Small factories that tend machine tools, pack goods and screw products together need a six-axis collaborative robot arm that works beside people on a bench or cart. The buyer runs the arms for two shifts a day and pays for every repair, so its own fitter must be able to exchange a joint cold, with hand tools. No cable may run outside the arm, where it could snag a sleeve. If the power fails, the arm must stay up. An operator must be able to lead it by hand and store points at the tool.

The control box exists. It gives 48 V, up to 600 W, and a fieldbus through one cable. The maker is a robot builder that machines and assembles in house. It has about €60,000 for all tooling of this arm, and its small drills can stand out no more than 15 diameters.

| Need | Target or limit |
|---|---|
| Payload at the tool face | 3 kg |
| Reach | 618 mm |
| Mass | 13 kg at most |
| Speed of each axis | 200°/s or more |
| Travel each way | 300° or more; elbow 140° or more |
| Repeatability | 0.03 mm |
| Contact with a person or fixture | stops at 150 N or less |
| Power in ordinary work | 200 W |
| Environment | IP54, -10 to 50 °C |
| Tool side | ISO 9409-1-50-4-M6; two M8 round cable plugs, 24 V |
| Stand | four M8 bolts on a 132 mm circle, two 5 mm dowels; foot within 170 mm |
| Volume | 500 a year |
| Price aim, without control box | €12,000 |

**Design reasoning**

**What 3 kg at 618 mm asks**

1. *Worst posture.* The reach is 272 mm of upper arm, 254 mm of forearm and 92 mm of wrist. Stretched level, the payload puts 3 × 9.81 × 0.618 = 18 N m on the shoulder. The arm's own weight adds about 30 N m (estimate). With the tool tilted outward its face stands at 526 + √(92² + 101²) = 663 mm, and the total is about 49 N m. A 150 N contact at the tool face adds 150 × 0.663 = 99 N m.

2. *A complete drive in every joint.* Motors in the base would lighten the arm, but their nested shafts would fill the axes that the cables need. A self-contained drive can also be exchanged with its link.

3. *Three drive sizes.* One size would be simplest. But gear, motor and brake weigh 1.80 kg in the large size and 0.52 kg in the wrist size. Large drives at the wrist would add 1.28 × 9.81 × (0.526 + 0.526 + 0.618) = 21 N m, which takes the shoulder to 70 N m against 52 rated.

| Axis | Static need, N m | Rated / peak, N m | Power at rated torque and 225°/s | Motor | Brake, at the joint |
|---|---|---|---|---|---|
| J1 | none | 52 / 107 | 204 W | 400 W | 162 N m |
| J2 | 49 | 52 / 107 | 204 W | 400 W | 162 N m |
| J3 | 24 | 31 / 70 | 122 W | 200 W | 71 N m |
| J4 to J6 | about 5, at J4 | 10 / 28 | 39 W | 100 W | 50 N m |

   J1 only accelerates the arm. With about 2.7 kg m² (estimate), 52 N m reaches full speed in 0.2 s.

**Precision in a slim joint**

4. *Strain wave gears.* A planetary gear with 3 arc-minutes of play would let the tool move 0.5 mm at full reach. The strain wave gear turns its circular spline at 101:1, so 225°/s needs 3,790 rpm. Its crossed roller bearing carries the link. J1 has the worst tilt: 49 + 99 N m along the arm, about 152 with the 126 mm side offset, against 187 N m. J3 sees about 60 N m sideways against 104, and J4, the worst of the wrists, about 37 against 65.

5. *Gears made to order for J3 to J6.* Catalogue units are 80 and 70 mm across, which are the outside diameters I want for elbow and wrist. Units 6 mm slimmer leave a 3 mm housing wall. J1 and J2 take the 90 mm catalogue unit.

6. *Two encoders in each drive.* One reads the motor, one the output. Comparing them, and watching motor current, also senses contact without torque sensors.

**Housings within the tooling budget**

7. *Sand-cast A356, T-shaped.* Five die-casting tools at roughly €25,000 each would cost twice the budget. Milling a large housing from solid starts with about 3.4 kg of billet, mostly turned to chips. Sand casting needs only patterns and core boxes, and a core forms the cable room in the branch.

8. *Inserts in the large housing.* The gear's screws stand 3 mm from the wall of a seat 30 mm deep. An M3 core drill would stand out more than 15 diameters. A 4.5 mm drill stands out about 8.5, so twelve M3 inserts go into M5 × 0.5 threads. The shallower elbow and wrist seats are tapped M3 directly.

**Joints that a fitter can part**

9. *Spigot, pin and radial screws.* Press fits at every joint would send the assembly force through gear and bearing. Each drive's spigot is therefore 0.02 mm smaller than its socket and slides in by hand. A pin clocks it and countersunk M3 screws hold it. At J1 and J2 the peak torque puts 107 / 0.042 / 15 = 170 N across a screw.

10. *Tubes that slide too.* The tubes are 6061, turned with a collar and spigot at each end. Spigots 0.02 mm larger than their sockets would part only when warm, and J2, J3 and J4 would come out only as larger units. The tubes' spigots are therefore 0.02 mm smaller, like the drives', and the screws take the bending. At the upper tube's root, 148 N m put 2 × 148 / (15 × 0.042) = 470 N on the worst screw, even without help from collar or friction. At the forearm tube's root, about 72 N m (estimate) put 2 × 72 / (11 × 0.029) = 450 N on it. The foot's socket sees most: 2 × 152 / (15 × 0.042) = 483 N. A screw tightened to 1,800 N has no play in its countersink up to half of that, and none in its thread up to ½ × tan 30° × 1,800 = 520 N. That leaves 7% on an estimated weight, so preload scatter, collar and friction must be worked out before release. In bending, the upper tube's 68/61 mm waist sees at most 148,000 / 10,900 = 14 MPa.

**Cables through turning axes**

11. *Hollow drives.* An 8 mm bore wire tube turns with the output inside the fast rotor shaft. Through it pass two power wires, two thin rails and the bus; at J6 only the bus and two thin leads. None runs outside the arm. Each length that crosses an axis is gripped only at its ends and has an open loop, so a turn is spread over about 200 mm or more (estimate).

12. *Power loss.* Spring-applied brakes close without current and keep the arm up: 162 N m against 49 at J2, 71 against 24 at J3, 50 against about 5 at J4. The control box can cut a separate safe rail that feeds brakes and gate drivers. Released brakes are held at 1.8 W instead of the 7 W pull-in, which saves 31 W over six joints.

**Keeping grease in and splashes out**

13. Three lip seals and two O-rings close each gear. Foam gaskets seal the PC-ABS caps, and silicone bands cover the screw rings. Ball bearings have C3 clearance, because the pressed inner ring and warm rotor use up part of it.

**The two ends**

14. *Tool flange.* It carries the ISO face, two M8 connectors, two buttons for guiding and teaching, and a light ring. How lightly the arm follows a hand is to be tested.

15. *Foot.* Its bolts stand in open pockets inside a 151 mm disc, and the supply socket sits in a rear niche.

**Making**

- Foot, housings and elbow bend: sand cast, then machined and painted. Cores need openings, and bored seats need machining stock.
- Tubes, output flanges, wire tubes, brake plates, heat plates and tool flange: turned 6061, then drilled or milled. Running and sealing seats stay round.
- Rotor shafts: turned 42CrMo4, hardened under the seal and ground.
- Caps: injection moulded with draft. Bands and trunk combs: moulded rubber. Gaskets: die cut.
- Foot panel and bottom plate: laser-cut 5052. Light ring: turned polycarbonate.
- Boards: assembled FR4, one servo board for all six joints.
- Bought: gears, motors, brakes, encoders, bearings, seals, connectors and fasteners.

**Assembly and service**

1. Set the inserts and bond the stator into its housing.
2. Fit rotor shaft, brake plate, brake and motor encoder from the back.
3. Fit shaft seal, gear, output seal and output flange from the front.
4. Add output encoder, heat plate and board, and run the drive in.
5. Build from foot to tool, threading the leads at each joint and sliding every spigot in by hand.
6. Fit the open tool flange, tie the trunk, plug in the tool board and close the face.
7. Roll the bands over the screws, fit the caps and calibrate.

To exchange a joint, the fitter removes cap and band, unplugs the leads, takes the power contacts out of their housings so that they pass the wire tube, takes out the screws and slides the spigot free. The joint parts in the same way from the link at its other end, so each of the six comes out alone.

**Check against the brief**

| Target | Verdict |
|---|---|
| 3 kg payload | to be tested: an estimated 49 of 52 N m at the shoulder with the load's centre at the tool face, about 51 with it 50 mm farther out |
| 618 mm reach | met: 272 + 254 + 92 |
| 13 kg | missed: about 14.0 kg estimated; thinner castings would cost stiffness, so I ask the buyer, with 0.5 kg of room for the estimate: will 14.5 kg do? |
| 200°/s | met: rated 225°/s |
| Travel | met: the drives turn ±360° against 300°, the elbow ±160° against 140°. The controller holds the outlines of the links and of the bench, whose top the upper arm meets soon after it passes level, and stops the arm before any of them touch |
| 0.03 mm repeatability | to be tested |
| Stop at 150 N | missed at full speed, to be tested below it: the arm turns about J1 with ½ × 2.7 × 3.93² = 21 J, and even at peak braking needs 21 / (150 + 107 / 0.663) = 0.07 m to stop. Near people and fixtures the controller caps the speed at what a force test allows, which lengthens the cycle |
| 200 W in ordinary work | to be tested |
| 600 W from the control box | open: all drives at rated torque and speed would take 2 × 204 + 122 + 3 × 39 = 647 W before losses, so the controller must cap their sum |
| Two shifts a day | not shown: the lives of gears, bearings, seals and harness have to be worked out for a typical cycle |
| IP54, -10 to 50 °C | to be tested |
| Tool side | met: standard face with four M6 on a 50 mm circle, two M8 connectors with 24 V |
| Stand | met: 132 mm bolt circle, two dowels, 151 mm foot against 170 |
| Joint exchanged cold | met: the spigots of drives and tubes all slide, so each joint comes out alone; whether the screws stay free of play is open, with 483 of 520 N at the foot |
| 500 a year | processes suit it; capacity to be tested |
| €60,000 for tooling | not costed: five pattern sets and seven moulds need quotes |
| €12,000 | not costed; sand casting, the common servo board and shared small-drive parts serve it |

Weak spots that stay open:

- The harness is a wearing part and needs a life test.
- Four of the six gears are made to order.
- There are no hard stops: the controller's range limits must be shown to be fail-safe, or the drives need stops.
- A 150 N push down on the stretched, loaded arm exceeds the peak torque of shoulder and elbow, so under power those joints give way. With the brakes shut, the shoulder's gear carries 49 + 0.663 × (71 − 24) / 0.391 = 129 N m against 107 before the elbow slips: its maker must allow that, or J2 needs a weaker brake.

I hold back the arm's release for the force test that sets the speed cap, for the buyer's answer on the mass, and for the open points above.

design.py (build123d, millimetres) builds the pieces and their assembly, and ends with product, the parts list, where each made piece names the folder of its shop programs. Its other words: bodies: what moves as one, the first standing still; joins: how the copies of a body hold; joints: a tree, each at 0 in the pose drawn; couples: gears, screws, belts and cables; cables: drawn only; order: each copy with the way it comes from, and how far; show: about six seconds of the product at work; stands: false if it is held, hung or bolted down; mounted: what a wall, door or bench holds; yearly: how many are made in a year; spec: the ratings, loads, sizes and flows of such a product; drives: what moves each axis; tools: tool points with their payload; tolerances: datums, sizes and fits that matter, by piece. Part 1 of 3:

FILE: design.py
"""Six-axis collaborative arm: 3 kg payload, 618 mm reach, about 14 kg against a limit of 13.

Every axis is one drive in a T-shaped casting. The drive's output flange ends in a spigot, which slides into the socket of the
next link, is clocked by a pin and clamped by radial screws under a band. The two tubes end in like spigots.
A drive's pieces are drawn about its axis: z = 0 where it meets the socket, +z toward the cap, +x along the branch.
"""
import math
from collections import defaultdict
from dataclasses import dataclass, replace
from functools import cache

from build123d import *


UPPER_ARM, FOREARM = 272, 254
UPPER_ARM_LEAN, ELBOW_FOLD, ELBOW_RANGE = 43, 90, 160
PAYLOAD, JOINT_SPEED, GEAR_RATIO = 3, 225, 101  # flexspline fixed, circular spline turning

# Fits and threads
LEAD, BREAK = 0.5, 0.3  # lead-in chamfer, broken edge
SLIP, GLUE_GAP = 0.03, 0.02  # off a pilot's diameter, and onto a bonded seat
PITCH = {2: 0.4, 2.5: 0.45, 3: 0.5, 5: 0.5, 6: 1, 8: 1, 10: 0.75}
CLEAR = {2: 2.4, 2.5: 2.9, 3: 3.4, 8: 9}
HEAD = {2: (3.8, 1.5), 2.5: (4.5, 2), 3: (5.5, 2.5)}  # ISO 4762: head, key
SUNK_HEAD, SUNK_BY = 6.72, 0.15  # ISO 10642 M3, and how far it lies under the face

# Socket and spigot between two links, but for the band
NECK, NECK_STEP, NECK_WALL, SOCKET_LEDGE = 9, 2, 4, 4
TUBE_SPIGOT = NECK - 0.3  # a tube seats on its collar
RADIAL_SCREW, RADIAL_THREAD = 10, 7
PIN_D, PIN_LENGTH, PIN_DEPTH, SLOT_WIDTH, SLOT_DEPTH = 3, 6, 4, 3.1, 6.3
GAP, BRANCH_LESS, BAND_GRIP, BAND_GROOVE = 0.5, 0.5, 0.5, 0.8  # the groove is as deep as it is wide

# Inside of a drive
WALL, CAST_WALL, CAST_FILLET = 3, 4.5, 2.2
GEAR_AT, GEAR_PILOT, GEAR_SCREW, GEAR_THREAD, RACE_THREAD = 4, 2.8, 20, 8, 5.5
INSERT_D, INSERT_LENGTH, INSERT_SUNK, INSERT_THREAD = 5, 6, 0.2, 7.2  # steel threads for the large gear's hat screws
CORD, CORD_DEPTH, CORD_WIDTH = 1, 0.75, 1.3  # the output flange's two O-rings, and their seats
FLANGE_WEB = (-6.5, -1)
SEAL_AT, SEAL_WIDTH, SEAL_GRIP, SEAL_STEP, SEAL_WEB = 1, 3, 0.1, 0.5, (0.75, 1)  # the web between shaft seal and bearing: high, thick
TUBE_D, TUBE_BORE, TUBE_END, TUBE_HEAD, TUBE_BELL = 11, 8, 10, (14, 1.5), 2
SHAFT_AT, SHAFT_BORE, SHAFT_END, FLATS_LESS = 2.5, 12, 15, 1.2
NOSE_AT, NOSE_D, NOSE_SEAL_D = -0.5, 14, 20
CLIPS = {16: (1, 1.1, 15.2), 19: (1.2, 1.3, 18)}  # DIN 471, by shaft: thickness, width and diameter of the groove
SPRING_GAP, FLOAT, SLIDE, AIR_GAP, FLATS_PLAY = 0.8, 0.3, 0.02, 0.5, 0.12
PLATE_LIP, PLATE_SCREW, PLATE_ANGLES = 0.9, 16, (82, 165, 195, 278)
BRAKE_ANGLES, BRAKE_GRIP, BRAKE_SCREW = (60, 180, 300), 7, 12
LEG_WIDTH, LEG_THICK, LEG_THREAD, DOWEL_ASIDE = 17, 7, 11, 5.5
CABLE_NOTCH, NOTCH_CORNER = 16, 3.5
ENCODER_ROOM, TRACK_AT, READ_GAP, DISC_HUB, RING_HUB = 9, 4.5, 0.5, (-0.5, 2.7), (3.1, 7.5)  # from the brake's back
MOTOR_TRACK, OUTPUT_TRACK = (14, 18.5), (9.5, 13)
SET_SCREW, DISC_SCREW_AT, RING_SCREW_AT = 3, 1.3, 6
READER, READER_RADIUS, READER_ANGLES, READER_PLUG = 3.2, 21, (60, 180, 300), -30
HEAT_FLOOR, BOSS_HEIGHT, BOSS_INSIDE, BOSS_WIDTH = 3, 2, 25.5, 6
PAD_AT, PAD = 19, (24, 6, 2.5)
BUSH_D, BUSH_FLANGE, BUSH_TIGHT = 12, (18, 1), 0.05
BOARD, BOARD_RADIUS, BOARD_HOLE, BOARD_NOTCH_AT = 1.6, 31.5, 10, 24
GROMMET_D, GROMMET_LIP = 13, 1.5
GROMMET_BORES = {"Grommet": (3.5, 4.7), "Small grommet": (2.5, 3.3)}  # as bought, and as the trunk stretches it
COMB_LANE, COMB_FRONT, COMB_EAR = 2.5, 4.1, 1.5  # lane and front: inside the heat plate's edge
COMB_SEATS = {"feeds": (-5.4, 1.3, 0.5), "plus": (-2.4, 1.8, 1), "minus": (0.7, 1.8, 1), "bus": (4.1, 2.2, 1)}  # place in the notch, across, mouth
BOARD_POSTS, BOARD_ANGLES = 28, (45, 135, 225, 315)
POST_FLATS, POST, POST_STUD, POST_THREAD = 5, 5, 12, 4

# Caps
CAP_WALL, CAP_DRAFT, CAP_EDGE, CAP_PLAY = 2.5, 1, 5, 0.7
CAP_RIM, CAP_LEDGE, CAP_NOTCH, SKIRT_ROOM = 5.5, 3.8, 6.6, 0.5
GASKET, GASKET_GAP = 3, 2


@dataclass(frozen=True)
class Drive:
    """One size of joint. The first three rows place what shows from outside."""
    name: str
    d: float; front: float; branch: float; back: float; blend: float  # body; joint face, socket and crown from where the axes cross
    seam: float; slant: float; cap_d: float; rim_d: float; arch: float  # cap
    post_radius: float; post_angles: tuple; cable_angle: float
    screws: int; gear_screws: int; hat_holes: int  # places in a socket's ring of screws, in the circular spline and in the hat
    gear: int; spline_d: float; spline_circle: float; spline_width: float; cup_d: float; race_width: float; hat: float; hat_screw: int
    roller: float; roller_circle: float; ratings: tuple  # output bearing; dynamic and static kN, tilting N m
    stator_d: float; stator_bore: float; stack: float; end_turns: float; watts: int; wire: float
    inner: str; bearing: int; journal: float; bearing_d: float; bearing_width: float; seal_width: float
    brake_d: float; brake_height: float; brake_torque: float
    rated: float; peak: float
    gear_grams: int; motor_grams: int; brake_grams: int
    inserts: bool = False  # the hat's screws go into thread inserts

    r = property(lambda s: s.d / 2)
    branch_r = property(lambda s: (s.d - BRANCH_LESS) / 2)
    neck_r = property(lambda s: s.r - NECK_STEP)
    socket_r = property(lambda s: s.neck_r - NECK_WALL)
    spigot_r = property(lambda s: s.socket_r - SLIDE / 2)
    mouth_r = property(lambda s: s.socket_r - SOCKET_LEDGE)
    bore_r = property(lambda s: s.r - WALL)
    output_seal_r = property(lambda s: s.bore_r + SEAL_STEP)
    hat_radius = property(lambda s: s.bore_r - 3)
    hat_thread = property(lambda s: (INSERT_D, INSERT_THREAD) if s.inserts else (3, GEAR_THREAD))
    race_at = property(lambda s: GEAR_AT + s.spline_width)
    gear_seat = property(lambda s: s.race_at + s.race_width + s.hat)
    wave_at = property(lambda s: GEAR_AT + 1)
    wave_end = property(lambda s: s.race_at + 4)
    output_head = property(lambda s: s.race_at + RACE_THREAD - 1 - GEAR_SCREW)
    face_ring_r = property(lambda s: s.spline_circle / 2 - 2.5)
    seal_r = property(lambda s: s.journal / 2 + 3)
    seal_web_r = property(lambda s: s.seal_r - SEAL_WEB[0])
    seal_floor = property(lambda s: s.front_bearing - SEAL_WEB[1])
    lip_r = property(lambda s: s.bearing_d / 2 - 1.25)
    hub_r = property(lambda s: s.journal / 2 - 0.5)
    clip = property(lambda s: CLIPS[2 * s.hub_r])
    rotor_r = property(lambda s: s.journal / 2 + 1.5)
    front_bearing = property(lambda s: s.gear_seat + s.seal_width + 0.5)
    web_end = property(lambda s: s.front_bearing + s.bearing_width)
    stack_at = property(lambda s: s.web_end + 0.5 + s.end_turns)
    plate_at = property(lambda s: s.stack_at + s.stack + s.end_turns + 0.5)
    plate_radius = property(lambda s: s.bore_r - 3.5)
    notch_at = property(lambda s: s.stator_d / 2 - 5)
    rear_bearing = property(lambda s: s.plate_at + PLATE_LIP + FLOAT)
    brake_at = property(lambda s: s.rear_bearing + s.bearing_width + SPRING_GAP)
    plate_thread = property(lambda s: round(PLATE_SCREW + 1 + s.plate_at - s.brake_at))
    brake_radius = property(lambda s: s.brake_d / 2 - 3)
    brake_top = property(lambda s: s.brake_at + s.brake_height)
    heat_at = property(lambda s: s.brake_top + ENCODER_ROOM)
    heat_r = property(lambda s: BOARD_RADIUS if s.board_on_posts else s.bore_r - 0.5)
    leg_radii = property(lambda s: (s.post_radius - LEG_THICK / 2, s.post_radius + LEG_THICK / 2))
    board_at = property(lambda s: s.heat_at + HEAT_FLOOR + BOSS_HEIGHT)
    board_on_posts = property(lambda s: s.post_radius == BOARD_POSTS)
    post_at = property(lambda s: s.board_at + BOARD if s.board_on_posts else s.heat_at + HEAT_FLOOR)
    boss_at = property(lambda s: s.post_at + POST)
    crown = property(lambda s: s.front + s.back)


LARGE = Drive("Large", d=96, front=60, branch=66, back=68.5, blend=8,
              seam=35.5, slant=20, cap_d=96.8, rim_d=100.4, arch=5,
              post_radius=40, post_angles=(0, 108, 252), cable_angle=27, screws=16, gear_screws=16, hat_holes=12,
              gear=20, spline_d=70, spline_circle=62, spline_width=7.5, cup_d=51, race_width=15.5, hat=3, hat_screw=25,
              roller=5, roller_circle=70, ratings=(14.6, 22, 187),
              stator_d=76, stator_bore=48, stack=24, end_turns=5, watts=400, wire=2.1,
              inner="Large", bearing=6804, journal=20, bearing_d=32, bearing_width=7, seal_width=4,
              brake_d=64, brake_height=15, brake_torque=1.6, rated=52, peak=107, gear_grams=810, motor_grams=720, brake_grams=265, inserts=True)
ELBOW = Drive("Elbow", d=80, front=47, branch=53, back=67, blend=3.5,
              seam=35.5, slant=20, cap_d=81, rim_d=83.8, arch=4,
              post_radius=BOARD_POSTS, post_angles=BOARD_ANGLES, cable_angle=0, screws=16, gear_screws=16, hat_holes=16,
              gear=17, spline_d=60, spline_circle=54, spline_width=6.5, cup_d=43, race_width=13, hat=2.5, hat_screw=20,
              roller=4, roller_circle=55, ratings=(9.7, 14.9, 104),
              stator_d=60, stator_bore=37, stack=22, end_turns=4.5, watts=200, wire=1.7,
              inner="Small", bearing=6803, journal=17, bearing_d=26, bearing_width=5, seal_width=3,
              brake_d=48, brake_height=12, brake_torque=0.7, rated=31, peak=70, gear_grams=400, motor_grams=390, brake_grams=125)
WRIST = Drive("Wrist", d=70, front=44, branch=48, back=52, blend=3.5,
              seam=24, slant=24, cap_d=72, rim_d=73.6, arch=2.5,
              post_radius=BOARD_POSTS, post_angles=BOARD_ANGLES, cable_angle=0, screws=8, gear_screws=8, hat_holes=8,
              gear=14, spline_d=50, spline_circle=44, spline_width=6, cup_d=36, race_width=12, hat=2.5, hat_screw=20,
              roller=3, roller_circle=47, ratings=(5.5, 8.1, 65),
              stator_d=50, stator_bore=31, stack=9, end_turns=4, watts=100, wire=1.4,
              inner="Small", bearing=6803, journal=17, bearing_d=26, bearing_width=5, seal_width=3,
              brake_d=44, brake_height=10, brake_torque=0.5, rated=10, peak=28, gear_grams=290, motor_grams=140, brake_grams=90)
FORE_ROOT = replace(WRIST, screws=12)  # the forearm's socket in the bend, which carries the elbow's moment

# Foot
FOOT_RADIUS, FOOT_RIM, FOOT_HEIGHT, FOOT_SHOULDER, FOOT_FRONT, FOOT_DRAFT = 75.5, 14, 52, 48.5, 56, 2
BOLT_RADIUS, BOLT_ANGLES, POCKET_AT, POCKET_CORNER = 66, (45, 135, 225, 315), 32, 14
BOSS_TOP, BOSS_CHAMFER, RIM_BLEND, POCKET_BLEND = 41.5, 8, 5, 1.2
PANEL_AT, PANEL_WIDTH, PANEL_TOP, PANEL_HEIGHT, PANEL_CORNER, PANEL_RECESS, PANEL = 23, 45, 31, 30, 2.2, 4.5, 1.5
RELIEF_HALF, RELIEF_RADIUS, RELIEF, BOTTOM_PLATE, BOTTOM_SCREWS = 26.5, 50, 3, 2.5, 45
ROOM_HALF, ROOM_RADIUS, ROOM_ENDS, ROOM_ROOF = 22, 39, 47, 37
DOWELS, DOWEL_D, DOWEL_DEPTH = ((-60, 34), (60, 34)), 5, 7
SERVICE_HOLE = 18  # behind the panel, for a second cable entry
INLET_FACE, INLET_AT, INLET_HOLE, INLET_NICHE, NICHE_CORNER, INLET_SCREWS, INLET_FLANGE = 53, 20, 18, 30, 4.5, 20, (26, 2)

# Tubes and elbow bend
UPPER_D, UPPER_BORE, UPPER_RELIEF, UPPER_COLLARS = 68, 56, 61, (89, 79)
FORE_D, FORE_BORE, FORE_COLLARS = 54, 46, (69, 66)
COLLAR = 3
BEND_LEGS, BEND_SWELL = (49, 52), 1.8
UPPER_LENGTH = UPPER_ARM - LARGE.branch - ELBOW.branch
FORE_LENGTH = FOREARM - BEND_LEGS[1] - WRIST.branch

# Tool flange, measured from its joint face; the face itself is ISO 9409-1-50-4-M6
RING_AT, RING_WIDTH, RING_BORE, RING_D, RING_EDGE = 38, 7.5, 68, 72.5, 1.2
TOOL_FACE, TOOL_SPIGOT, TOOL_RECESS, TOOL_STEP, TOOL_EDGE = 57, 63, 31.5, 6.5, 1.5
TOOL_RADIUS, TOOL_ANGLES, TOOL_THREAD, TOOL_PIN = 25, (45, 135, 225, 315), 8, 6
FACE_SCREWS, FACE_ANGLES, FACE_SCREW, FACE_HEAD_AT, FACE_SCALLOP = 31.5, (30, 90, 150, 210, 270, 330), 16, 48, 5
PORT_AT, PORT_ANGLES, PORT_PROUD, BUTTON_ANGLES, BUTTON_D, BUTTON_SUNK = 19.5, (0, 180), 4.5, (120, 240), 13, 0.7
TOOL_ROOM, TOOL_PILOT, PLATE_BACK, FACE_THREAD = 52, (53.5, 56.5, 1.5), 45, 7
LUG_AT, LUG_RADIUS, LUG_WIDTH, LUG_ROOT = 32, 19, 6, 3.5  # the tool board's three lugs
PORT_SEAT, PORT_FLAT, PORT_CORNER, PORT_COLLAR = 26.5, 15, 4.5, (10, 4)  # the tool sockets' flats in the bore, and their hexagons
PORT_MOUTH, PORT_PINS = (5.4, 6.5), (0.6, 5, 3.4)  # IEC 61076-2-104: bore and depth; the pins' diameter, length and circle
FLAT_END, TIE_ANGLE = PORT_AT + PORT_FLAT / 2, 60  # the trunk's cable tie lies on a third flat, against its end
TIE_MOUNT, TIE_STRAP, TIE_LOOP = (12.5, 1.2, 3.2), (2.5, 1), 3.4  # side, base and bridge; width and thickness; round the leads
TIE_MIDDLE, FLAT_ANGLES = TIE_MOUNT[2] + TIE_LOOP / 2, (*PORT_ANGLES, TIE_ANGLE)
FEET_WIDTH, FACE_DOWEL, FACE_DOWEL_ANGLE = 6, 31, 180
TOOL_BOARD_RADIUS, TOOL_BOARD_SCREWS, TOOL_BOARD_ANGLES = 26, 22.5, (60, 180, 300)


def sin(degrees):
    return math.sin(math.radians(degrees))


def cos(degrees):
    return math.cos(math.radians(degrees))


def tan(degrees):
    return math.tan(math.radians(degrees))


def ring(radius, angles, z=0):
    """Points on a circle about z."""
    return [(radius * cos(a), radius * sin(a), z) for a in angles]


def spaced(count, start=0):
    return [start + 360 * k / count for k in range(count)]


def corners(points):
    """A profile with its corners worked out. A point's third number is a chamfer or, if negative, a radius.
    Gives (r, z, arc): the radius of the arc that arrives there, positive if it turns left, or 0 after a straight line."""
    path = []
    for before, (r, z, *size), after in zip(points[-1:] + points, points, points[1:] + points[:1]):
        if not size:
            path.append((r, z, 0))
            continue
        here = Vector(r, z)
        back, on = (Vector(*before[:2]) - here).normalized(), (Vector(*after[:2]) - here).normalized()
        reach = size[0] if size[0] > 0 else -size[0] / tan(back.get_angle(on) / 2)
        arc = 0 if size[0] > 0 else math.copysign(size[0], on.cross(back).Z)
        start, end = here + back * reach, here + on * reach
        path += [(start.X, start.Y, 0), (end.X, end.Y, arc)]
    return path


def section(points, plane=Plane.XZ):
    """The face inside a closed profile, ready to revolve about z."""
    path = corners(list(points))
    with BuildSketch(plane) as sketch:
        with BuildLine():
            for start, (r, z, arc) in zip(path[-1:] + path, path):
                if arc:
                    RadiusArc(start[:2], (r, z), -arc)
                elif math.dist(start[:2], (r, z)) > 1e-6:
                    Line(start[:2], (r, z))
        make_face()
    return sketch.sketch


def sleeve(inner, outer, z0, z1, edge=None):
    """Profile of a plain ring."""
    edge = (edge,) if edge else ()
    return [(inner, z0, *edge), (outer, z0, *edge), (outer, z1, *edge), (inner, z1, *edge)]


def turned(points):
    with BuildPart() as body:
        revolve(section(points), Axis.Z)
    return body.part


def tap_drill(d):
    return d - PITCH[d]


def drill_depth(d, thread):
    return thread + 2 * PITCH[d]


@cache
def tapped(d, thread):
    """A blind tapped hole that goes down from z = 0."""
    core, depth = tap_drill(d) / 2, drill_depth(d, thread)
    return turned([(0, 0), (d / 2, 0), (d / 2, -thread), (core, -thread), (core, -depth), (0, -depth - core / tan(70))])


@cache
def plain(d, depth):
    """A plain hole that goes down from z = 0."""
    return turned(sleeve(0, d / 2, -depth, 0))


@cache
def sunk(d, head, depth):
    """A hole with a 90 degree countersink that is head across at z = 0."""
    return turned([(0, 1), (head / 2 + 1, 1), (d / 2, (d - head) / 2), (d / 2, -depth), (0, -depth)])


def cut(tool, *places):
    with Locations(*places):
        add(tool, mode=Mode.SUBTRACT)


def upward(points):
    """Places at which a hole goes up, or a screw is driven from below."""
    return [Pos(*point) * Rot(180, 0, 0) for point in points]


def radial(radius, angle, z):
    """A place on a round face, its z pointing outward."""
    return Rot(0, 0, angle) * Pos(radius, 0, z) * Rot(0, 90, 0)


def radial_angles(s):
    """The screws of a socket; the first place of the ring is the pin's."""
    return spaced(s.screws)[1:]


@cache
def socket(s):
    """What is cut from a casting for a socket that opens toward +z: band seat with its groove, bore, screw holes and the pin's slot."""
    floor, edge = s.neck_r - BAND_GROOVE, BAND_GROOVE - NECK
    with BuildPart() as room:
        revolve(section([(0, 2), (0, -NECK), (s.socket_r, -NECK), (s.socket_r, -LEAD), (s.socket_r + LEAD, 0), (s.neck_r, 0),
                         (s.neck_r, edge), (floor, edge), (floor, -NECK), (s.r + 1, -NECK), (s.r + 1, 2)]), Axis.Z)
        with Locations(*[radial(s.neck_r - SUNK_BY, a, -NECK / 2) for a in radial_angles(s)]):
            add(sunk(CLEAR[3], SUNK_HEAD, NECK_WALL + 1))
        with Locations((s.neck_r - NECK_WALL / 2, 0, 0)):
            Box(NECK_WALL + 2, SLOT_WIDTH, 2 * SLOT_DEPTH)
    return room.part


def drill_spigot(s, place):
    """The threads and the pin hole of a spigot that points to -z from that place."""
    cut(tapped(3, RADIAL_THREAD), *[place * radial(s.socket_r, a, -NECK / 2) for a in radial_angles(s)])
    cut(plain(PIN_D + GLUE_GAP, PIN_DEPTH), place * radial(s.socket_r, 0, -NECK / 2))


def notch(start, angle=0):
    """The cables' way past a plate: a notch from that radius outward."""
    with BuildSketch() as sketch:
        with Locations(Rot(0, 0, angle) * Pos(start + 20, 0)):
            RectangleRounded(40, CABLE_NOTCH, NOTCH_CORNER)
    return sketch.sketch


def windows(angles, width, z):
    """What lies between legs that stand at these angles."""
    with BuildSketch(Plane.XY.offset(z)) as sketch:
        Circle(LARGE.r)
        with Locations(*[Rot(0, 0, a) for a in angles]):
            Rectangle(LARGE.d, width, align=(Align.MIN, Align.CENTER), mode=Mode.SUBTRACT)
    return sketch.sketch


# Housings, caps and bands

def branch_socket(s):
    """The socket at the end of a housing's branch; its pin points to the housing's front."""
    return Pos(s.branch, 0, s.front) * Rot(0, 90, 0)


def slant(s, above=0):
    """The plane of the cap's lower edge, or one that lies so much nearer to the crown."""
    return Plane((0, 0, s.front + s.seam + above), x_dir=(cos(s.slant), 0, sin(s.slant)), z_dir=(-sin(s.slant), 0, cos(s.slant)))


def rim_plane(s):
    return slant(s, CAP_LEDGE - GASKET_GAP / cos(s.slant))


def tee(s, z0, z1, reach):
    """Body and branch with their blend, before the ends are cut."""
    with BuildPart() as body:
        with BuildSketch(Plane.XY.offset(z0)):
            with Locations(Rot(0, 0, 180)):
                Circle(s.r)
        extrude(amount=z1 - z0)
        with BuildSketch(Plane.YZ):
            with Locations((0, s.front)):
                Circle(s.branch_r)
        extrude(amount=reach)
        fillet([e for e in body.edges() if e.geom_type not in (GeomType.CIRCLE, GeomType.LINE)], s.blend)
    return body.part


def housing_bores(s):
    """(radius, floor) of the seats from the front and from the back"""
    front = [(s.bore_r, s.gear_seat)]
    back = [(s.bore_r, s.plate_at), (s.stator_d / 2, s.stack_at), (s.stator_d / 2 - 1.5, s.web_end), ((s.bearing_d + GLUE_GAP) / 2, s.front_bearing)]
    return front, back


@cache
def branch_room(s):
    """The cored room in the branch: it leads the cables round the stator's sleeve to the back"""
    ledge, sleeve_at = -NECK - SOCKET_LEDGE, s.gear_seat + GEAR_THREAD + 3
    wide, floor = s.branch_r - CAST_WALL, 0.45 * s.r - s.branch
    with BuildPart() as room:
        with Locations(branch_socket(s)):
            add(turned([(0, floor), (wide, floor), (wide, ledge, -CAST_FILLET), (0, ledge)]))
        split(bisect_by=Plane.XY.offset(sleeve_at + 2))
        with Locations(branch_socket(s)):
            add(turned(sleeve(0, s.mouth_r, 0.3 * s.r - s.branch, 1 - NECK)))
        revolve(section([(0, 0), (s.r - 0.4, 0), (s.r - 0.4, sleeve_at), (s.stator_d / 2 + 4, sleeve_at + 4),
                         (s.stator_d / 2 + 4, s.plate_at - 6), (s.stator_d / 2 + 2.5, s.plate_at + 2), (0, s.plate_at + 2)]), Axis.Z, mode=Mode.SUBTRACT)
    return room.part


def skirt_room(s):
    """Under the cap's skirt the cast skin is milled to size"""
    with BuildPart() as room:
        revolve(section(sleeve(s.r + 0.01, s.r + 2, s.front, s.crown)), Axis.Z)
        split(bisect_by=slant(s, -SKIRT_ROOM))
    return room.part


def hat_screws(s, z):
    return ring(s.hat_radius, spaced(s.hat_holes), z)


def make_housing(s):
    (gear,), (back, stator, winding, bearing) = housing_bores(s)
    seal, seal_end = s.output_seal_r, SEAL_AT + SEAL_WIDTH
    with BuildPart() as housing:
        add(tee(s, GAP, s.crown + 10, s.branch + 1))
        split(bisect_by=rim_plane(s), keep=Keep.BOTTOM)
        revolve(section([(0, 0), (seal + LEAD, 0), (seal + LEAD, GAP), (seal, GAP + LEAD), (seal, seal_end), (gear[0], seal_end), gear,
                         (s.seal_r, gear[1], BREAK), (s.seal_r, s.seal_floor), (s.seal_web_r, s.seal_floor), (s.seal_web_r, bearing[1]), bearing,
                         (bearing[0], winding[1], BREAK), winding, (winding[0], stator[1]), stator,
                         (stator[0], back[1], LEAD), back, (back[0], s.crown), (0, s.crown)]), Axis.Z, mode=Mode.SUBTRACT)
        add(skirt_room(s), mode=Mode.SUBTRACT)
        add(branch_room(s), mode=Mode.SUBTRACT)
        cut(socket(s), branch_socket(s))
        cut(tapped(*s.hat_thread), *upward(hat_screws(s, s.gear_seat)))
        cut(tapped(3, s.plate_thread), *ring(s.plate_radius, PLATE_ANGLES, s.plate_at))
    return housing.part


def drafted(s, radius):
    """A cone about the axis that has this radius at the middle of the cap's seam."""
    seam, low, high = s.front + s.seam, s.front, s.crown + 2
    return turned([(0, low), (radius + (seam - low) * tan(CAP_DRAFT), low), (radius - (high - seam) * tan(CAP_DRAFT), high), (0, high)])


def cap_dome(s, inset):
    """The cap's drum with its arched crown, or the room that lies so far inside it."""
    arch = s.r ** 2 / (2 * s.arch)
    with BuildPart() as dome:
        add(drafted(s, s.cap_d / 2 - inset))
        with BuildSketch(Plane.YZ):
            with Locations((0, s.crown - arch)):
                Circle(arch - inset)
        extrude(amount=s.d, both=True, mode=Mode.INTERSECT)
        fillet(dome.faces().sort_by(Axis.Z)[-1].edges(), CAP_EDGE - inset)
    return dome.part


def screw_pocket(s, width, floor):
    """A pocket from a cap screw out through the cap's edge, with draft."""
    with BuildPart() as pocket:
        with BuildSketch(Plane.XY.offset(floor)):
            SlotCenterPoint((s.post_radius + 8, 0), (s.post_radius, 0), width)
        extrude(amount=s.crown + 1 - floor, taper=-2)
    return pocket.part


@cache
def cap_outside(s):
    with BuildPart() as rim:
        add(drafted(s, s.rim_d / 2))
        split(bisect_by=slant(s, CAP_RIM), keep=Keep.BOTTOM)
        fillet(rim.faces().filter_by(GeomType.PLANE).sort_by(Axis.Z)[-1].edges(), (s.rim_d - s.cap_d) * 0.4)
    with BuildPart() as outside:
        add(cap_dome(s, 0))
        add(rim.part)
        split(bisect_by=slant(s))
        cut(screw_pocket(s, CAP_NOTCH, s.boss_at + CAP_WALL), *[Rot(0, 0, a) for a in s.post_angles])
    return outside.part


@cache
def cap_inside(s):
    with BuildPart() as room:
        add(drafted(s, s.r + CAP_PLAY))
        split(bisect_by=slant(s, CAP_LEDGE), keep=Keep.BOTTOM)
        add(cap_dome(s, CAP_WALL))
        cut(screw_pocket(s, CAP_NOTCH + 3, s.boss_at), *[Rot(0, 0, a) for a in s.post_angles])
    return room.part


def make_cap(s):
    with BuildPart() as cap:
        add(cap_outside(s))
        add(cap_inside(s), mode=Mode.SUBTRACT)
        cut(plain(CLEAR[3], CAP_WALL + 2), *ring(s.post_radius, s.post_angles, s.boss_at + CAP_WALL + 1))
    return cap.part


def gasket_ovals(s):
    """Half axes of the gasket's outer and inner edge."""
    return [(r / cos(s.slant), r) for r in (s.r + 0.15, s.bore_r + 0.05)]


def make_gasket(s):
    """Closed-cell EPDM foam on the housing's slanted rim; the cap stops on its posts and squeezes it by a third"""
    outer, inner = gasket_ovals(s)
    with BuildPart() as gasket:
        with BuildSketch():
            Ellipse(*outer)
            Ellipse(*inner, mode=Mode.SUBTRACT)
        extrude(amount=GASKET)
    return gasket.part


def band_profile(s):
    bore, bead_top = s.neck_r - BAND_GRIP, BAND_GROOVE - NECK - 0.1
    bead = bore - BAND_GROOVE
    return [(bead, -NECK), (s.branch_r, -NECK, -0.4), (s.branch_r, -0.1, -0.4), (bore, -0.1), (bore, bead_top), (bead, bead_top)]


def make_band(s):
    """It seals a socket's screws and shields the gap beside them, and its bead keeps it in the neck's groove.
    Its bore is drawn as moulded, before the neck stretches it."""
    with BuildPart() as band:
        revolve(section(band_profile(s)), Axis.Z)
    return band.part


# Foot

FRONT_PLANE = Plane.XZ.offset(FOOT_FRONT)
INLET_PLACE = Pos(0, INLET_FACE, INLET_AT) * Rot(-90, 0, 0)
INLET_POINTS = [(x * INLET_SCREWS / 2, y * INLET_SCREWS / 2) for x in (-1, 1) for y in (-1, 1)]
FOOT_SOCKET = Pos(0, 0, FOOT_HEIGHT) * Rot(0, 0, 90)


def panel_outline(less=0):
    """The hexagon of the foot's recess, about its middle."""
    top, side, high = PANEL_TOP / 2 - 0.6 * less, PANEL_WIDTH / 2 - 1.1 * less, PANEL_HEIGHT / 2 - less
    return [(x, y, less - PANEL_CORNER) for x, y in ((side, 0), (top, high), (-top, high), (-side, 0), (-top, -high), (top, -high))]


def cross(half, radius):
    """The shape that the foot's four pads leave between them."""
    with BuildSketch() as sketch:
        Rectangle(2 * FOOT_RADIUS + 10, 2 * half)
        Rectangle(2 * half, 2 * FOOT_RADIUS + 10)
        Circle(radius)
    return sketch.sketch


def bolt_pocket():
    with BuildPart() as pocket:
        with BuildSketch(Plane.XY.offset(FOOT_RIM)):
            with Locations((POCKET_AT, POCKET_AT)):
                RectangleRounded(FOOT_RADIUS, FOOT_RADIUS, POCKET_CORNER, align=Align.MIN)
        extrude(amount=FOOT_HEIGHT - NECK - FOOT_RIM - 0.5, taper=-FOOT_DRAFT)
        fillet(pocket.edges().group_by(Axis.Z)[0], CAST_FILLET)
    return pocket.part


@cache
def foot_body(stock=0):
    """The foot's cast outside, with machining stock below and above."""
    shoulder, lean = FOOT_HEIGHT - NECK, tan(FOOT_DRAFT)
    with BuildPart() as body:
        revolve(section([(0, -stock), (FOOT_RADIUS + stock * lean, -stock), (FOOT_RADIUS - FOOT_RIM * lean, FOOT_RIM, -RIM_BLEND), (FOOT_SHOULDER, shoulder),
                         (LARGE.branch_r, shoulder), (LARGE.branch_r - 0.4, FOOT_HEIGHT + stock), (0, FOOT_HEIGHT + stock)]), Axis.Z)
        side = POCKET_AT + 2
        extrude(section([(-side, 1), (side, 1), (side, BOSS_TOP, BOSS_CHAMFER + 2), (-side, BOSS_TOP, BOSS_CHAMFER + 2)]), FOOT_FRONT + 5, dir=(0, -1, 0))
        cut(bolt_pocket(), *[Rot(0, 0, a) for a in spaced(4)])
        fillet(body.edges(Select.NEW), POCKET_BLEND)
    return body.part


@cache
def foot_room(below=1):
    """The cored hollow of the foot"""
    wide = FOOT_RADIUS - 9
    with BuildPart() as room:
        revolve(section([(0, -below), (wide, -below), (wide, FOOT_RIM), (wide - 20, ROOM_ROOF), (0, ROOM_ROOF)]), Axis.Z)
        extrude(cross(ROOM_HALF, ROOM_RADIUS), FOOT_HEIGHT, both=True, mode=Mode.INTERSECT)
        Box(2 * FOOT_RADIUS, 2 * ROOM_ENDS, 2 * FOOT_HEIGHT, mode=Mode.INTERSECT)
        revolve(section(sleeve(0, LARGE.mouth_r, 1, FOOT_HEIGHT - NECK + 1)), Axis.Z)
    return room.part


def make_foot():
    with BuildPart() as foot:
        add(foot_body())
        split(bisect_by=FRONT_PLANE, keep=Keep.BOTTOM)
        add(foot_room(), mode=Mode.SUBTRACT)
        cut(socket(LARGE), FOOT_SOCKET)
        extrude(cross(RELIEF_HALF, RELIEF_RADIUS), RELIEF, mode=Mode.SUBTRACT)
        extrude(section(panel_outline(), FRONT_PLANE.shift_origin((0, -FOOT_FRONT, PANEL_AT))), PANEL_RECESS, dir=(0, 1, 0), mode=Mode.SUBTRACT)
        cut(plain(SERVICE_HOLE, 15), Pos(0, -FOOT_FRONT, PANEL_AT) * Rot(90, 0, 0))
        with BuildSketch(Plane(INLET_PLACE)):
            with Locations((0, -INLET_NICHE / 2)):
                RectangleRounded(INLET_NICHE, 2 * INLET_NICHE, NICHE_CORNER)
        extrude(amount=FOOT_RADIUS, mode=Mode.SUBTRACT)
        cut(plain(INLET_HOLE, 12), INLET_PLACE)
        cut(plain(3, 9), *[INLET_PLACE * Pos(*point) for point in INLET_POINTS])
        cut(plain(CLEAR[8], FOOT_RIM), *ring(BOLT_RADIUS, BOLT_ANGLES, FOOT_RIM))
        cut(plain(DOWEL_D, DOWEL_DEPTH), *upward(DOWELS))
        cut(tapped(3, RADIAL_THREAD + 2), *upward(ring(BOTTOM_SCREWS, BOLT_ANGLES, RELIEF)))
    return foot.part


def make_foot_panel():
    with BuildPart() as panel:
        extrude(section(panel_outline(0.3), Plane.XY), PANEL, dir=(0, 0, 1))
    return panel.part


def bottom_outline():
    with BuildSketch() as sketch:
        add(cross(RELIEF_HALF - 0.5, RELIEF_RADIUS - 0.5))
        Circle(FOOT_RADIUS - 0.5, mode=Mode.INTERSECT)
        with Locations((0, 0.3 - FOOT_FRONT)):
            Rectangle(200, 200, align=(Align.CENTER, Align.MIN), mode=Mode.INTERSECT)
    return sketch.sketch


def make_bottom_plate():
    """Bedded in sealant, as is the supply socket's flange"""
    with BuildPart() as plate:
        extrude(bottom_outline(), BOTTOM_PLATE)
        cut(sunk(CLEAR[3], SUNK_HEAD, BOTTOM_PLATE + 1), *upward(ring(BOTTOM_SCREWS, BOLT_ANGLES)))
    return plate.part


# Tubes and elbow bend. A turned piece's profile is its outside and its inside, both with z rising.

def tube_outside(low, high, d, collars, length):
    """A spigot at each end, a collar that seats the tube, and a flare down to the waist."""
    a, b = (c / 2 for c in collars)
    rise_a, rise_b = a - d / 2, b - d / 2
    return [(low.spigot_r, -TUBE_SPIGOT, LEAD), (low.spigot_r, 0), (a, 0, BREAK), (a, COLLAR, -1), (d / 2, COLLAR + rise_a / 2, -1.5 * rise_a),
            (d / 2, length - COLLAR - rise_b / 2, -1.5 * rise_b), (b, length - COLLAR, -1), (b, length, BREAK), (high.spigot_r, length), (high.spigot_r, length + TUBE_SPIGOT, LEAD)]


def upper_tube_profile():
    relief_end = UPPER_LENGTH - 24
    return (tube_outside(LARGE, ELBOW, UPPER_D, UPPER_COLLARS, UPPER_LENGTH),
            [(UPPER_RELIEF / 2, -TUBE_SPIGOT, LEAD), (UPPER_RELIEF / 2, relief_end), (UPPER_BORE / 2, relief_end + 6), (UPPER_BORE / 2, UPPER_LENGTH + TUBE_SPIGOT, LEAD)])


def forearm_tube_profile():
    return (tube_outside(FORE_ROOT, WRIST, FORE_D, FORE_COLLARS, FORE_LENGTH), [(FORE_BORE / 2, -TUBE_SPIGOT, LEAD), (FORE_BORE / 2, FORE_LENGTH + TUBE_SPIGOT, LEAD)])


def closed(profile):
    outside, inside = profile
    return outside + inside[::-1]


def far_end(length):
    """The socket that takes a tube's far spigot."""
    return Pos(0, 0, length) * Rot(180, 0, 0)


def make_upper_tube():
    with BuildPart() as tube:
        revolve(section(closed(upper_tube_profile())), Axis.Z)
        drill_spigot(LARGE, Pos())
        drill_spigot(ELBOW, far_end(UPPER_LENGTH))
    return tube.part


def make_forearm_tube():
    with BuildPart() as tube:
        revolve(section(closed(forearm_tube_profile())), Axis.Z)
        drill_spigot(FORE_ROOT, Pos())
        drill_spigot(WRIST, far_end(FORE_LENGTH))
    return tube.part


BEND_SOCKET = Pos(BEND_LEGS[1], 0, -BEND_LEGS[0]) * Rot(0, 90, 0) * Rot(0, 0, 180)


def bend_station(angle):
    """A place on the bend's centre line, its z pointing back to the elbow."""
    down, out = (leg - NECK for leg in BEND_LEGS)
    return Pos(out * (1 - cos(angle)), 0, -NECK - down * sin(angle)) * Rot(0, -angle, 0)


@cache
def bend_body(wall=0):
    """The quarter turn between the two sockets, or what lies a wall's thickness inside it."""
    with BuildPart() as body:
        for angle in range(0, 91, 15):
            swell = BEND_SWELL * sin(2 * angle) ** 2
            with BuildSketch(Plane(bend_station(angle) * Pos(-swell, 0, 0))):
                Circle(ELBOW.branch_r + (WRIST.branch_r - ELBOW.branch_r) * angle / 90 + swell - wall)
        loft()
    return body.part


BEND_ENDS = ((ELBOW, Pos()), (FORE_ROOT, BEND_SOCKET))


@cache
def bend_room():
    """The bend's cored hollow, which narrows to a ledge under each socket"""
    ledge = -NECK - SOCKET_LEDGE
    with BuildPart() as room:
        add(bend_body(CAST_WALL))
        for s, place in BEND_ENDS:
            split(bisect_by=Plane(place).offset(ledge), keep=Keep.BOTTOM)
        fillet(room.faces().filter_by(GeomType.PLANE).edges(), CAST_FILLET)
        for s, place in BEND_ENDS:
            with Locations(place):
                add(turned(sleeve(0, s.mouth_r, ledge - 1, 1 - NECK)))
    return room.part


def make_elbow_bend():
    with BuildPart() as bend:
        add(bend_body())
        for s, place in BEND_ENDS:
            with Locations(place):
                add(turned(sleeve(0, s.neck_r, -NECK, 0)))
        add(bend_room(), mode=Mode.SUBTRACT)
        for s, place in BEND_ENDS:
            cut(socket(s), place)
    return bend.part


# Tool flange: z = 0 at its joint face, +z toward the tool, +x toward the pin hole

TOOL_SOCKET = Rot(180, 0, 0) * Rot(0, 0, 90)
FEET_ANGLES = sorted((*FACE_ANGLES, FACE_DOWEL_ANGLE))
FACE_DOWEL_POINT = ring(FACE_DOWEL, [FACE_DOWEL_ANGLE], RING_AT)[0]


def flange_body_profile():
    s, (pilot_bore, pilot_d, pilot) = WRIST, TOOL_PILOT
    pilot_r = (pilot_d - SLIP) / 2
    return ([(s.neck_r, 0), (s.neck_r, NECK), (s.branch_r, NECK, BREAK), (s.branch_r, RING_AT, BREAK), (pilot_r, RING_AT), (pilot_r, RING_AT + pilot, BREAK)],
            [(s.socket_r, 0, LEAD), (s.socket_r, NECK), (TOOL_ROOM / 2, NECK), (TOOL_ROOM / 2, LUG_AT), (LUG_RADIUS, LUG_AT),
             (LUG_RADIUS, RING_AT, BREAK), (pilot_bore / 2, RING_AT), (pilot_bore / 2, RING_AT + pilot)])


def between_lugs():
    """The flange body's bore, less the lugs on which the tool board lies."""
    with BuildSketch(Plane.XY.offset(LUG_AT)) as sketch:
        Circle(TOOL_ROOM / 2)
        with Locations(*[Rot(0, 0, a) * Pos(LUG_RADIUS - 1, 0) for a in TOOL_BOARD_ANGLES]):
            Rectangle(TOOL_ROOM / 2, LUG_WIDTH, align=(Align.MIN, Align.CENTER), mode=Mode.SUBTRACT)
        fillet([v for v in sketch.vertices(Select.LAST) if math.hypot(v.X, v.Y) > TOOL_ROOM / 2 - 0.1], LUG_ROOT)
    return sketch.sketch


def port_seats():
    """Flats in the flange body's bore: the tool sockets' collars tighten on two, and the cable tie's mount is bonded to the third"""
    with BuildSketch() as sketch:
        with Locations(*[Rot(0, 0, a) for a in FLAT_ANGLES]):
            RectangleRounded(PORT_SEAT, PORT_FLAT + 2 * PORT_CORNER, PORT_CORNER, align=(Align.MIN, Align.CENTER))
    return sketch.sketch


def make_flange_body():
    wall = WRIST.branch_r - TOOL_ROOM / 2 + 2
    with BuildPart() as body:
        revolve(section(closed(flange_body_profile())), Axis.Z)
        extrude(between_lugs(), RING_AT - LUG_AT, mode=Mode.SUBTRACT)
        extrude(port_seats(), FLAT_END, mode=Mode.SUBTRACT)
        cut(socket(WRIST), TOOL_SOCKET)
        cut(plain(8, wall), *[radial(WRIST.branch_r, a, PORT_AT) for a in PORT_ANGLES])
        cut(sunk(10, BUTTON_D, wall), *[radial(WRIST.branch_r - BUTTON_SUNK, a, PORT_AT) for a in BUTTON_ANGLES])
        cut(tapped(2.5, FACE_THREAD), *ring(FACE_SCREWS, FACE_ANGLES, RING_AT))
        cut(plain(PIN_D + GLUE_GAP, PIN_LENGTH / 2), FACE_DOWEL_POINT)
        cut(plain(2.5, RING_AT - LUG_AT), *ring(TOOL_BOARD_SCREWS, TOOL_BOARD_ANGLES, RING_AT))
    return body.part


def tool_plate_profile():
    feet, rim, step = RING_BORE / 2 - 0.05, RING_AT + RING_WIDTH, TOOL_FACE - TOOL_STEP
    spigot = TOOL_SPIGOT / 2
    return ([(feet, RING_AT, BREAK), (feet, rim), (WRIST.branch_r, rim), (WRIST.branch_r, step, -1), (spigot, step), (spigot, TOOL_FACE, -TOOL_EDGE)],
            [(TOOL_PILOT[1] / 2, RING_AT, BREAK), (TOOL_PILOT[1] / 2, PLATE_BACK), (0, PLATE_BACK), (0, step), (TOOL_RECESS / 2, step), (TOOL_RECESS / 2, TOOL_FACE, LEAD)])


def make_tool_plate():
    """It stands on seven narrow feet, one for each screw and one for the dowel; between them the lamps shine into the light ring."""
    with BuildPart() as plate:
        revolve(section(closed(tool_plate_profile())), Axis.Z)
        extrude(windows(FEET_ANGLES, FEET_WIDTH, RING_AT), PLATE_BACK - RING_AT, mode=Mode.SUBTRACT)
        cut(plain(PIN_D + SLIDE, PIN_LENGTH / 2 + 0.5), *upward([FACE_DOWEL_POINT]))
        cut(tapped(6, TOOL_THREAD), *ring(TOOL_RADIUS, TOOL_ANGLES, TOOL_FACE))
        cut(plain(TOOL_PIN, TOOL_PIN + 0.5), (TOOL_RADIUS, 0, TOOL_FACE))
        cut(plain(FACE_SCALLOP, TOOL_FACE - FACE_HEAD_AT), *ring(FACE_SCREWS, FACE_ANGLES, TOOL_FACE))
        cut(plain(CLEAR[2.5], TOOL_FACE - RING_AT), *ring(FACE_SCREWS, FACE_ANGLES, TOOL_FACE))
    return plate.part


def light_ring_profile():
    end = RING_AT + RING_WIDTH - 0.1
    return [(RING_D / 2, RING_AT, -RING_EDGE), (RING_D / 2, end, -RING_EDGE)], [(RING_BORE / 2, RING_AT), (RING_BORE / 2, end)]


def make_light_ring():
    """Opal, so that it glows across the feet. Bonded to the tool plate's feet and rim, and bedded on the flange body in sealant"""
    with BuildPart() as light:
        revolve(section(closed(light_ring_profile())), Axis.Z)
    return light.part


# What the maker turns for a drive

def output_flange_profile(s):
    """Its web holds the wire tube and, before that, the seal round the rotor shaft's nose. A rebate takes the O-ring inside the screws."""
    pocket, relief, spline, top = s.spline_circle / 2 - 5, s.cup_d / 2 - 0.5, s.spline_d / 2, GEAR_AT + GEAR_PILOT
    (back, floor), seal_end, rebate = FLANGE_WEB, FLANGE_WEB[1] + SEAL_WIDTH, GEAR_AT - CORD_DEPTH
    return ([(s.spigot_r, -NECK, LEAD), (s.spigot_r, top, LEAD)],
            [(pocket, -NECK, LEAD), (pocket, back), (TUBE_D / 2, back, BREAK), (TUBE_D / 2, floor, BREAK), (NOSE_SEAL_D / 2, floor), (NOSE_SEAL_D / 2, seal_end, BREAK),
             (relief, seal_end), (relief, rebate), (s.face_ring_r, rebate), (s.face_ring_r, GEAR_AT), (spline, GEAR_AT), (spline, top, BREAK)])

def pilot_groove(s):
    """At the pilot's foot, for the O-ring outside the screws: its floor's radius, and from where to where."""
    return s.spline_d / 2 + CORD_DEPTH, GEAR_AT, GEAR_AT + CORD_WIDTH


def output_screws(s, z):
    return ring(s.spline_circle / 2, spaced(s.gear_screws, 180 / s.gear_screws), z)


def make_output_flange(s):
    with BuildPart() as flange:
        revolve(section(closed(output_flange_profile(s))), Axis.Z)
        revolve(section(sleeve(s.spline_d / 2 - 1, *pilot_groove(s))), Axis.Z, mode=Mode.SUBTRACT)
        cut(plain(6, NECK + s.output_head), *upward(output_screws(s, -NECK)))
        cut(plain(CLEAR[3], NECK + GEAR_AT + GEAR_PILOT), *upward(output_screws(s, -NECK)))
        drill_spigot(s, Pos())
    return flange.part


def shaft_seats(s):
    """(radius, from, to) of the ground seats: nose, wave generator, front journal, magnet rotor, rear journal, brake hub, encoder disc."""
    journal, hub, rear = s.journal / 2 + 0.005, s.hub_r - SLIP / 2, s.rear_bearing
    return [(NOSE_D / 2, NOSE_AT, SHAFT_AT), (hub, SHAFT_AT, s.wave_end), (journal, s.wave_end, s.web_end), (s.rotor_r - SLIP / 2, s.stack_at, rear),
            (journal, rear, s.brake_at - 0.3), (hub, s.brake_at - 0.3, s.brake_top - 1), (SHAFT_END / 2 - SLIP / 2, s.brake_top - 1, s.brake_top + 2.5)]


def clip_groove(s):
    _, width, d = s.clip
    return d / 2, s.wave_at - width, s.wave_at


def rotor_shaft_profile(s):
    nose, wave, front, rotor, rear, hub, disc = shaft_seats(s)
    collar, collar_at = s.rotor_r + 2, s.web_end + 1.5
    outside = [(nose[0], nose[1], LEAD), (nose[0], nose[2]), (wave[0], wave[1], BREAK), (wave[0], wave[2]), (front[0], front[1], BREAK), (front[0], front[2]),
               (s.rotor_r, front[2]), (s.rotor_r, collar_at, -LEAD), (collar, collar_at, BREAK), (collar, rotor[1], BREAK)]
    outside += [(rotor[0], rotor[1], -LEAD), (rotor[0], rotor[2], BREAK)]
    for r, z0, z1 in (rear, hub, disc):
        outside += [(r, z0), (r, z1, BREAK)]
    return outside, [(SHAFT_BORE / 2, nose[1]), (SHAFT_BORE / 2, disc[2])]


def shaft_flats(s):
    """Half the width over the flats that drive the wave generator and the brake hub, and where each pair runs."""
    return s.hub_r - FLATS_LESS / 2, (SHAFT_AT, s.wave_end - 0.5), (s.brake_at + 0.5, s.brake_top - 1)


def make_rotor_shaft(s):
    half, *runs = shaft_flats(s)
    floor, z0, z1 = clip_groove(s)
    with BuildPart() as shaft:
        revolve(section(closed(rotor_shaft_profile(s))), Axis.Z)
        revolve(section(sleeve(floor, s.hub_r + 1, z0, z1)), Axis.Z, mode=Mode.SUBTRACT)
        for start, end in runs:
            with Locations(*ring(half + 2, (90, 270), (start + end) / 2)):
                Box(s.journal, 4, end - start, mode=Mode.SUBTRACT)
    return shaft.part


def brake_plate_profile(s):
    """Its collar centres it in the stator's seat, and keeps the stator there. The rear bearing slides in its bore."""
    pilot, rim, collar_at, seat = (s.stator_d - SLIP) / 2, s.bore_r - 0.5, s.plate_at - s.end_turns - 0.3, (s.bearing_d + SLIDE) / 2
    inner, outer = s.leg_radii
    outside = [(pilot, collar_at, BREAK), (pilot, s.plate_at), (rim, s.plate_at, BREAK)]
    if outer < rim:
        outside += [(rim, s.brake_at, BREAK), (outer, s.brake_at)]
    return (outside + [(outer, s.heat_at, BREAK)],
            [(s.stator_d / 2 - 1.75, collar_at), (s.stator_d / 2 - 1.75, s.plate_at), (s.lip_r, s.plate_at), (s.lip_r, s.plate_at + PLATE_LIP),
             (seat, s.plate_at + PLATE_LIP), (seat, s.brake_at, BREAK), (inner, s.brake_at), (inner, s.heat_at, BREAK)])


def leg_dowels(s, z):
    """The two dowels that locate the heat plate."""
    aside = math.degrees(DOWEL_ASIDE / s.post_radius)
    return ring(s.post_radius, [a + aside for a in s.post_angles[1:3]], z)


def make_brake_plate(s):
    """Its legs carry the heat plate, and lead the board's heat down to the housing."""
    thick = s.brake_at - s.plate_at
    with BuildPart() as plate:
        revolve(section(closed(brake_plate_profile(s))), Axis.Z)
        extrude(windows(s.post_angles, LEG_WIDTH, s.brake_at), s.heat_at - s.brake_at, mode=Mode.SUBTRACT)
        extrude(notch(s.notch_at, s.cable_angle), s.brake_at, mode=Mode.SUBTRACT)
        cut(plain(CLEAR[3], thick), *ring(s.plate_radius, PLATE_ANGLES, s.brake_at))
        cut(plain(2.5, thick), *ring(s.brake_radius, BRAKE_ANGLES, s.brake_at))
        cut(tapped(3, LEG_THREAD), *ring(s.post_radius, s.post_angles, s.heat_at))
        cut(plain(PIN_D + GLUE_GAP, PIN_LENGTH / 2), *leg_dowels(s, s.heat_at))
    return plate.part


def wire_tube_profile(s):
    """It turns with the output, keeps the cables off the rotor shaft, and takes the output encoder's ring to the back.
    The trunk slides freely through its bell mouth."""
    head, (head_d, head_height), seat, end = FLANGE_WEB[0], TUBE_HEAD, s.brake_top + 2, s.heat_at + HEAT_FLOOR
    bonded, free, journal = (TUBE_D - SLIP) / 2, TUBE_D / 2 - 0.15, (TUBE_END - SLIP) / 2
    return ([(journal, -end, BREAK), (journal, -seat), (free, -seat), (free, -FLANGE_WEB[1] - 0.5), (bonded, -FLANGE_WEB[1]), (bonded, -head),
             (head_d / 2, -head), (head_d / 2, head_height - head, BREAK)],
            [(TUBE_BORE / 2, -end, BREAK), (TUBE_BORE / 2, head_height - head, -TUBE_BELL)])


def make_wire_tube(s):
    """Drawn with its head toward +z."""
    with BuildPart() as tube:
        revolve(section(closed(wire_tube_profile(s))), Axis.Z)
    return tube.part


def heat_plate_profile(s):
    """The servo board lies on four bosses, which are left of the turned rim, and clear of the plate everywhere else. The encoders' reader hangs under it."""
    top, outside = HEAT_FLOOR + BOSS_HEIGHT, [(BOARD_RADIUS, 0, BREAK)]
    if not s.board_on_posts:
        outside = [(s.heat_r, 0, BREAK), (s.heat_r, HEAT_FLOOR, BREAK), (BOARD_RADIUS, HEAT_FLOOR)]
    return outside + [(BOARD_RADIUS, top, BREAK)], [(BUSH_D / 2, 0, BREAK), (BUSH_D / 2, HEAT_FLOOR), (BOSS_INSIDE, HEAT_FLOOR), (BOSS_INSIDE, top)]


def between_bosses():
    """Where the heat plate is clear of the servo board."""
    with BuildSketch() as sketch:
        add(windows(BOARD_ANGLES, BOSS_WIDTH, 0))
        Circle(BOSS_INSIDE)
    return sketch.sketch


def heat_notch_at(s):
    return BOARD_NOTCH_AT if s.board_on_posts else BOARD_RADIUS + 1


def reader_screws(s, z):
    return ring(READER_RADIUS, [s.cable_angle + a for a in READER_ANGLES], z)


def make_heat_plate(s):
    top = HEAT_FLOOR + BOSS_HEIGHT
    with BuildPart() as plate:
        revolve(section(closed(heat_plate_profile(s))), Axis.Z)
        extrude(windows(BOARD_ANGLES, BOSS_WIDTH, HEAT_FLOOR), BOSS_HEIGHT, mode=Mode.SUBTRACT)
        extrude(notch(heat_notch_at(s), s.cable_angle), top, mode=Mode.SUBTRACT)
        cut(plain(CLEAR[3], top), *ring(s.post_radius, s.post_angles, top))
        cut(plain(PIN_D + SLIP, top), *leg_dowels(s, top))
        cut(plain(2, HEAT_FLOOR), *reader_screws(s, HEAT_FLOOR))
        if not s.board_on_posts:
            cut(plain(3, top), *ring(BOARD_POSTS, BOARD_ANGLES, top))
    return plate.part


def comb_outline(half):
    with BuildSketch() as sketch:
        with Locations((-BOARD_RADIUS, 0)):
            Circle(BOARD_RADIUS)
        with Locations((-COMB_FRONT, 0)):
            Rectangle(2 * COMB_FRONT, 2 * half, align=(Align.MIN, Align.CENTER), mode=Mode.INTERSECT)
    return sketch.sketch


def make_trunk_comb():
    """The strain relief of the trunk's branch side, with its origin on the heat plate's edge. It is bonded into the notch, on its ears;
    each lead is pushed through a mouth and into a seat that are both narrower than it."""
    with BuildPart() as comb:
        extrude(comb_outline(CABLE_NOTCH / 2), -HEAT_FLOOR)
        extrude(comb_outline(CABLE_NOTCH / 2 + COMB_EAR), BOSS_HEIGHT - 0.2)
        with BuildSketch():
            for aside, d, mouth in COMB_SEATS.values():
                with Locations((-COMB_LANE, aside)):
                    Circle(d / 2)
                    Rectangle(COMB_FRONT, mouth, align=(Align.MAX, Align.CENTER))
        extrude(amount=HEAT_FLOOR, both=True, mode=Mode.SUBTRACT)
    return comb.part


# Boards. A plug's place is (x, y, angle): on the servo board the way that its lead leaves, on the tool board how it is turned.
# The trunk comes to a servo board through the axis and leaves it through the branch, or the other way round; the two sets of plugs are in parallel.

SERVO_PLUGS = {"axis power": (1, -24, 90), "axis feeds": (-1, -11.5, 90), "branch power": (8.5, -10.9, 0), "branch feeds": (20, -11.5, 0),
               "bus in": (-16.8, 11.5, -90), "bus out": (-24, -10, 90), "motor": (-4.3, 12.3, 0), "brake": (11, -4, 0), "encoders": (18.5, -2.2, 0)}
CONTACT_AT, CONTACT_PITCH, PLUG_LENGTH = 5.5, 3.5, 13  # the housed and latched plugs of trunk and motor lie above the board's other parts
TOOL_PLUGS = {"power in": (1, -19, 0), "bus in": (-13.5, 10.5, 180), "port 1": (19.5, 0, 90), "port 2": (-13, -12.5, 0), "button 1": (-3, 20, 0), "button 2": (-8.5, -19, 0)}


def make_servo_board():
    with BuildPart() as board:
        with BuildSketch():
            Circle(BOARD_RADIUS)
            Circle(BOARD_HOLE / 2, mode=Mode.SUBTRACT)
            add(notch(BOARD_NOTCH_AT), mode=Mode.SUBTRACT)
            with Locations(*ring(BOARD_POSTS, BOARD_ANGLES)):
                Circle(1.6, mode=Mode.SUBTRACT)
        extrude(amount=BOARD)
    return board.part


def make_tool_board():
    with BuildPart() as board:
        with BuildSketch():
            Circle(TOOL_BOARD_RADIUS)
            with Locations(*ring(TOOL_BOARD_SCREWS, TOOL_BOARD_ANGLES)):
                Circle(1.35, mode=Mode.SUBTRACT)
        extrude(amount=BOARD)
    return board.part


# Bought: the hat-type strain wave gear with its crossed roller bearing
# Size 20 is the catalogue's unit. Sizes 17 and 14 would be as large as their housings' outsides, so these are made to order, 6 slimmer:
# the catalogue's teeth and rollers, the rollers on a smaller circle behind the inner ring's threads, with 1.7 or more of steel to the hat's screws.
# The flexspline is drawn round and the rollers as a ridge on the inner ring; teeth, balls and the unit's own O-rings are left out

def raceway(s, play):
    """Where the two rings face each other, from the front to the back, with the V in which the rollers run."""
    r, depth, step = s.roller_circle / 2 + play, s.roller * sin(45), s.race_at + RACE_THREAD + play
    middle = s.race_at + s.race_width - 1 - depth
    stepped = [(s.spline_d / 2 + play, step), (r, step)] if s.roller_circle < s.spline_d else []
    return stepped + [(r, middle - depth), (r + depth, middle), (r, middle + depth)]


def make_flexspline(s):
    cup, hat_at = s.cup_d / 2, s.gear_seat - s.hat
    with BuildPart() as spline:
        revolve(section([(cup - 0.6, GEAR_AT + 0.5), (cup, GEAR_AT + 0.5), (cup, hat_at + 0.6), (s.spline_d / 2 + 0.5, hat_at + 0.6), (s.spline_d / 2 + 0.5, hat_at),
                         (s.bore_r - 0.2, hat_at), (s.bore_r - 0.2, s.gear_seat, LEAD), (s.spline_d / 2, s.gear_seat), (s.spline_d / 2, hat_at + 1.2),
                         (cup - 0.6, hat_at + 1.2)]), Axis.Z)
        cut(plain(CLEAR[3], s.hat), *hat_screws(s, s.gear_seat))
    return spline.part


def make_circular_spline(s):
    with BuildPart() as spline:
        revolve(section(sleeve(s.cup_d / 2 + 0.05, s.spline_d / 2 - 0.01, GEAR_AT, s.race_at, BREAK)), Axis.Z)
        cut(plain(CLEAR[3], s.spline_width), *output_screws(s, s.race_at))
    return spline.part


def keyed_hub(s, profile, flats):
    """A turned part whose bore has the shaft's two flats along this run."""
    half = shaft_flats(s)[0] + FLATS_PLAY / 2
    with BuildPart() as hub:
        revolve(section(profile), Axis.Z)
        with BuildSketch(Plane.XY.offset(flats[0])):
            Circle(s.hub_r + 0.2)
            Rectangle(s.journal, 2 * half, mode=Mode.SUBTRACT)
        extrude(amount=flats[1] - flats[0])
    return hub.part


def make_wave_generator(s):
    """It stops on the shaft's shoulder. Medium-strength retaining compound fills the play of bore and flats, and yields to a puller."""
    rim, hub = s.cup_d / 2 - 0.65, s.hub_r + 2.5
    return keyed_hub(s, [(s.hub_r, s.wave_at), (rim, s.wave_at, BREAK), (rim, s.race_at + 1, BREAK), (hub, s.race_at + 1), (hub, s.wave_end), (s.hub_r, s.wave_end)],
                     (s.wave_at, s.wave_end - 1))


def make_roller_inner_ring(s):
    bore, r, end = s.cup_d / 2 + 0.75, s.spline_d / 2, s.race_at + s.race_width - 0.3
    with BuildPart() as race:
        revolve(section([(bore, s.race_at), (r, s.race_at), *raceway(s, 0), (s.roller_circle / 2, end), (bore, end)]), Axis.Z)
        cut(plain(3, RACE_THREAD), *upward(output_screws(s, s.race_at)))
    return race.part


def make_roller_outer_ring(s):
    bore, r, start, end = s.spline_d / 2 + 0.05, s.bore_r - 0.01, s.race_at + 0.5, s.race_at + s.race_width
    with BuildPart() as race:
        revolve(section([(bore, start), (r, start, BREAK), (r, end, BREAK), (s.roller_circle / 2 + 0.05, end), *raceway(s, 0.05)[::-1]]), Axis.Z)
        cut(plain(CLEAR[3], s.race_width), *hat_screws(s, end))
    return race.part
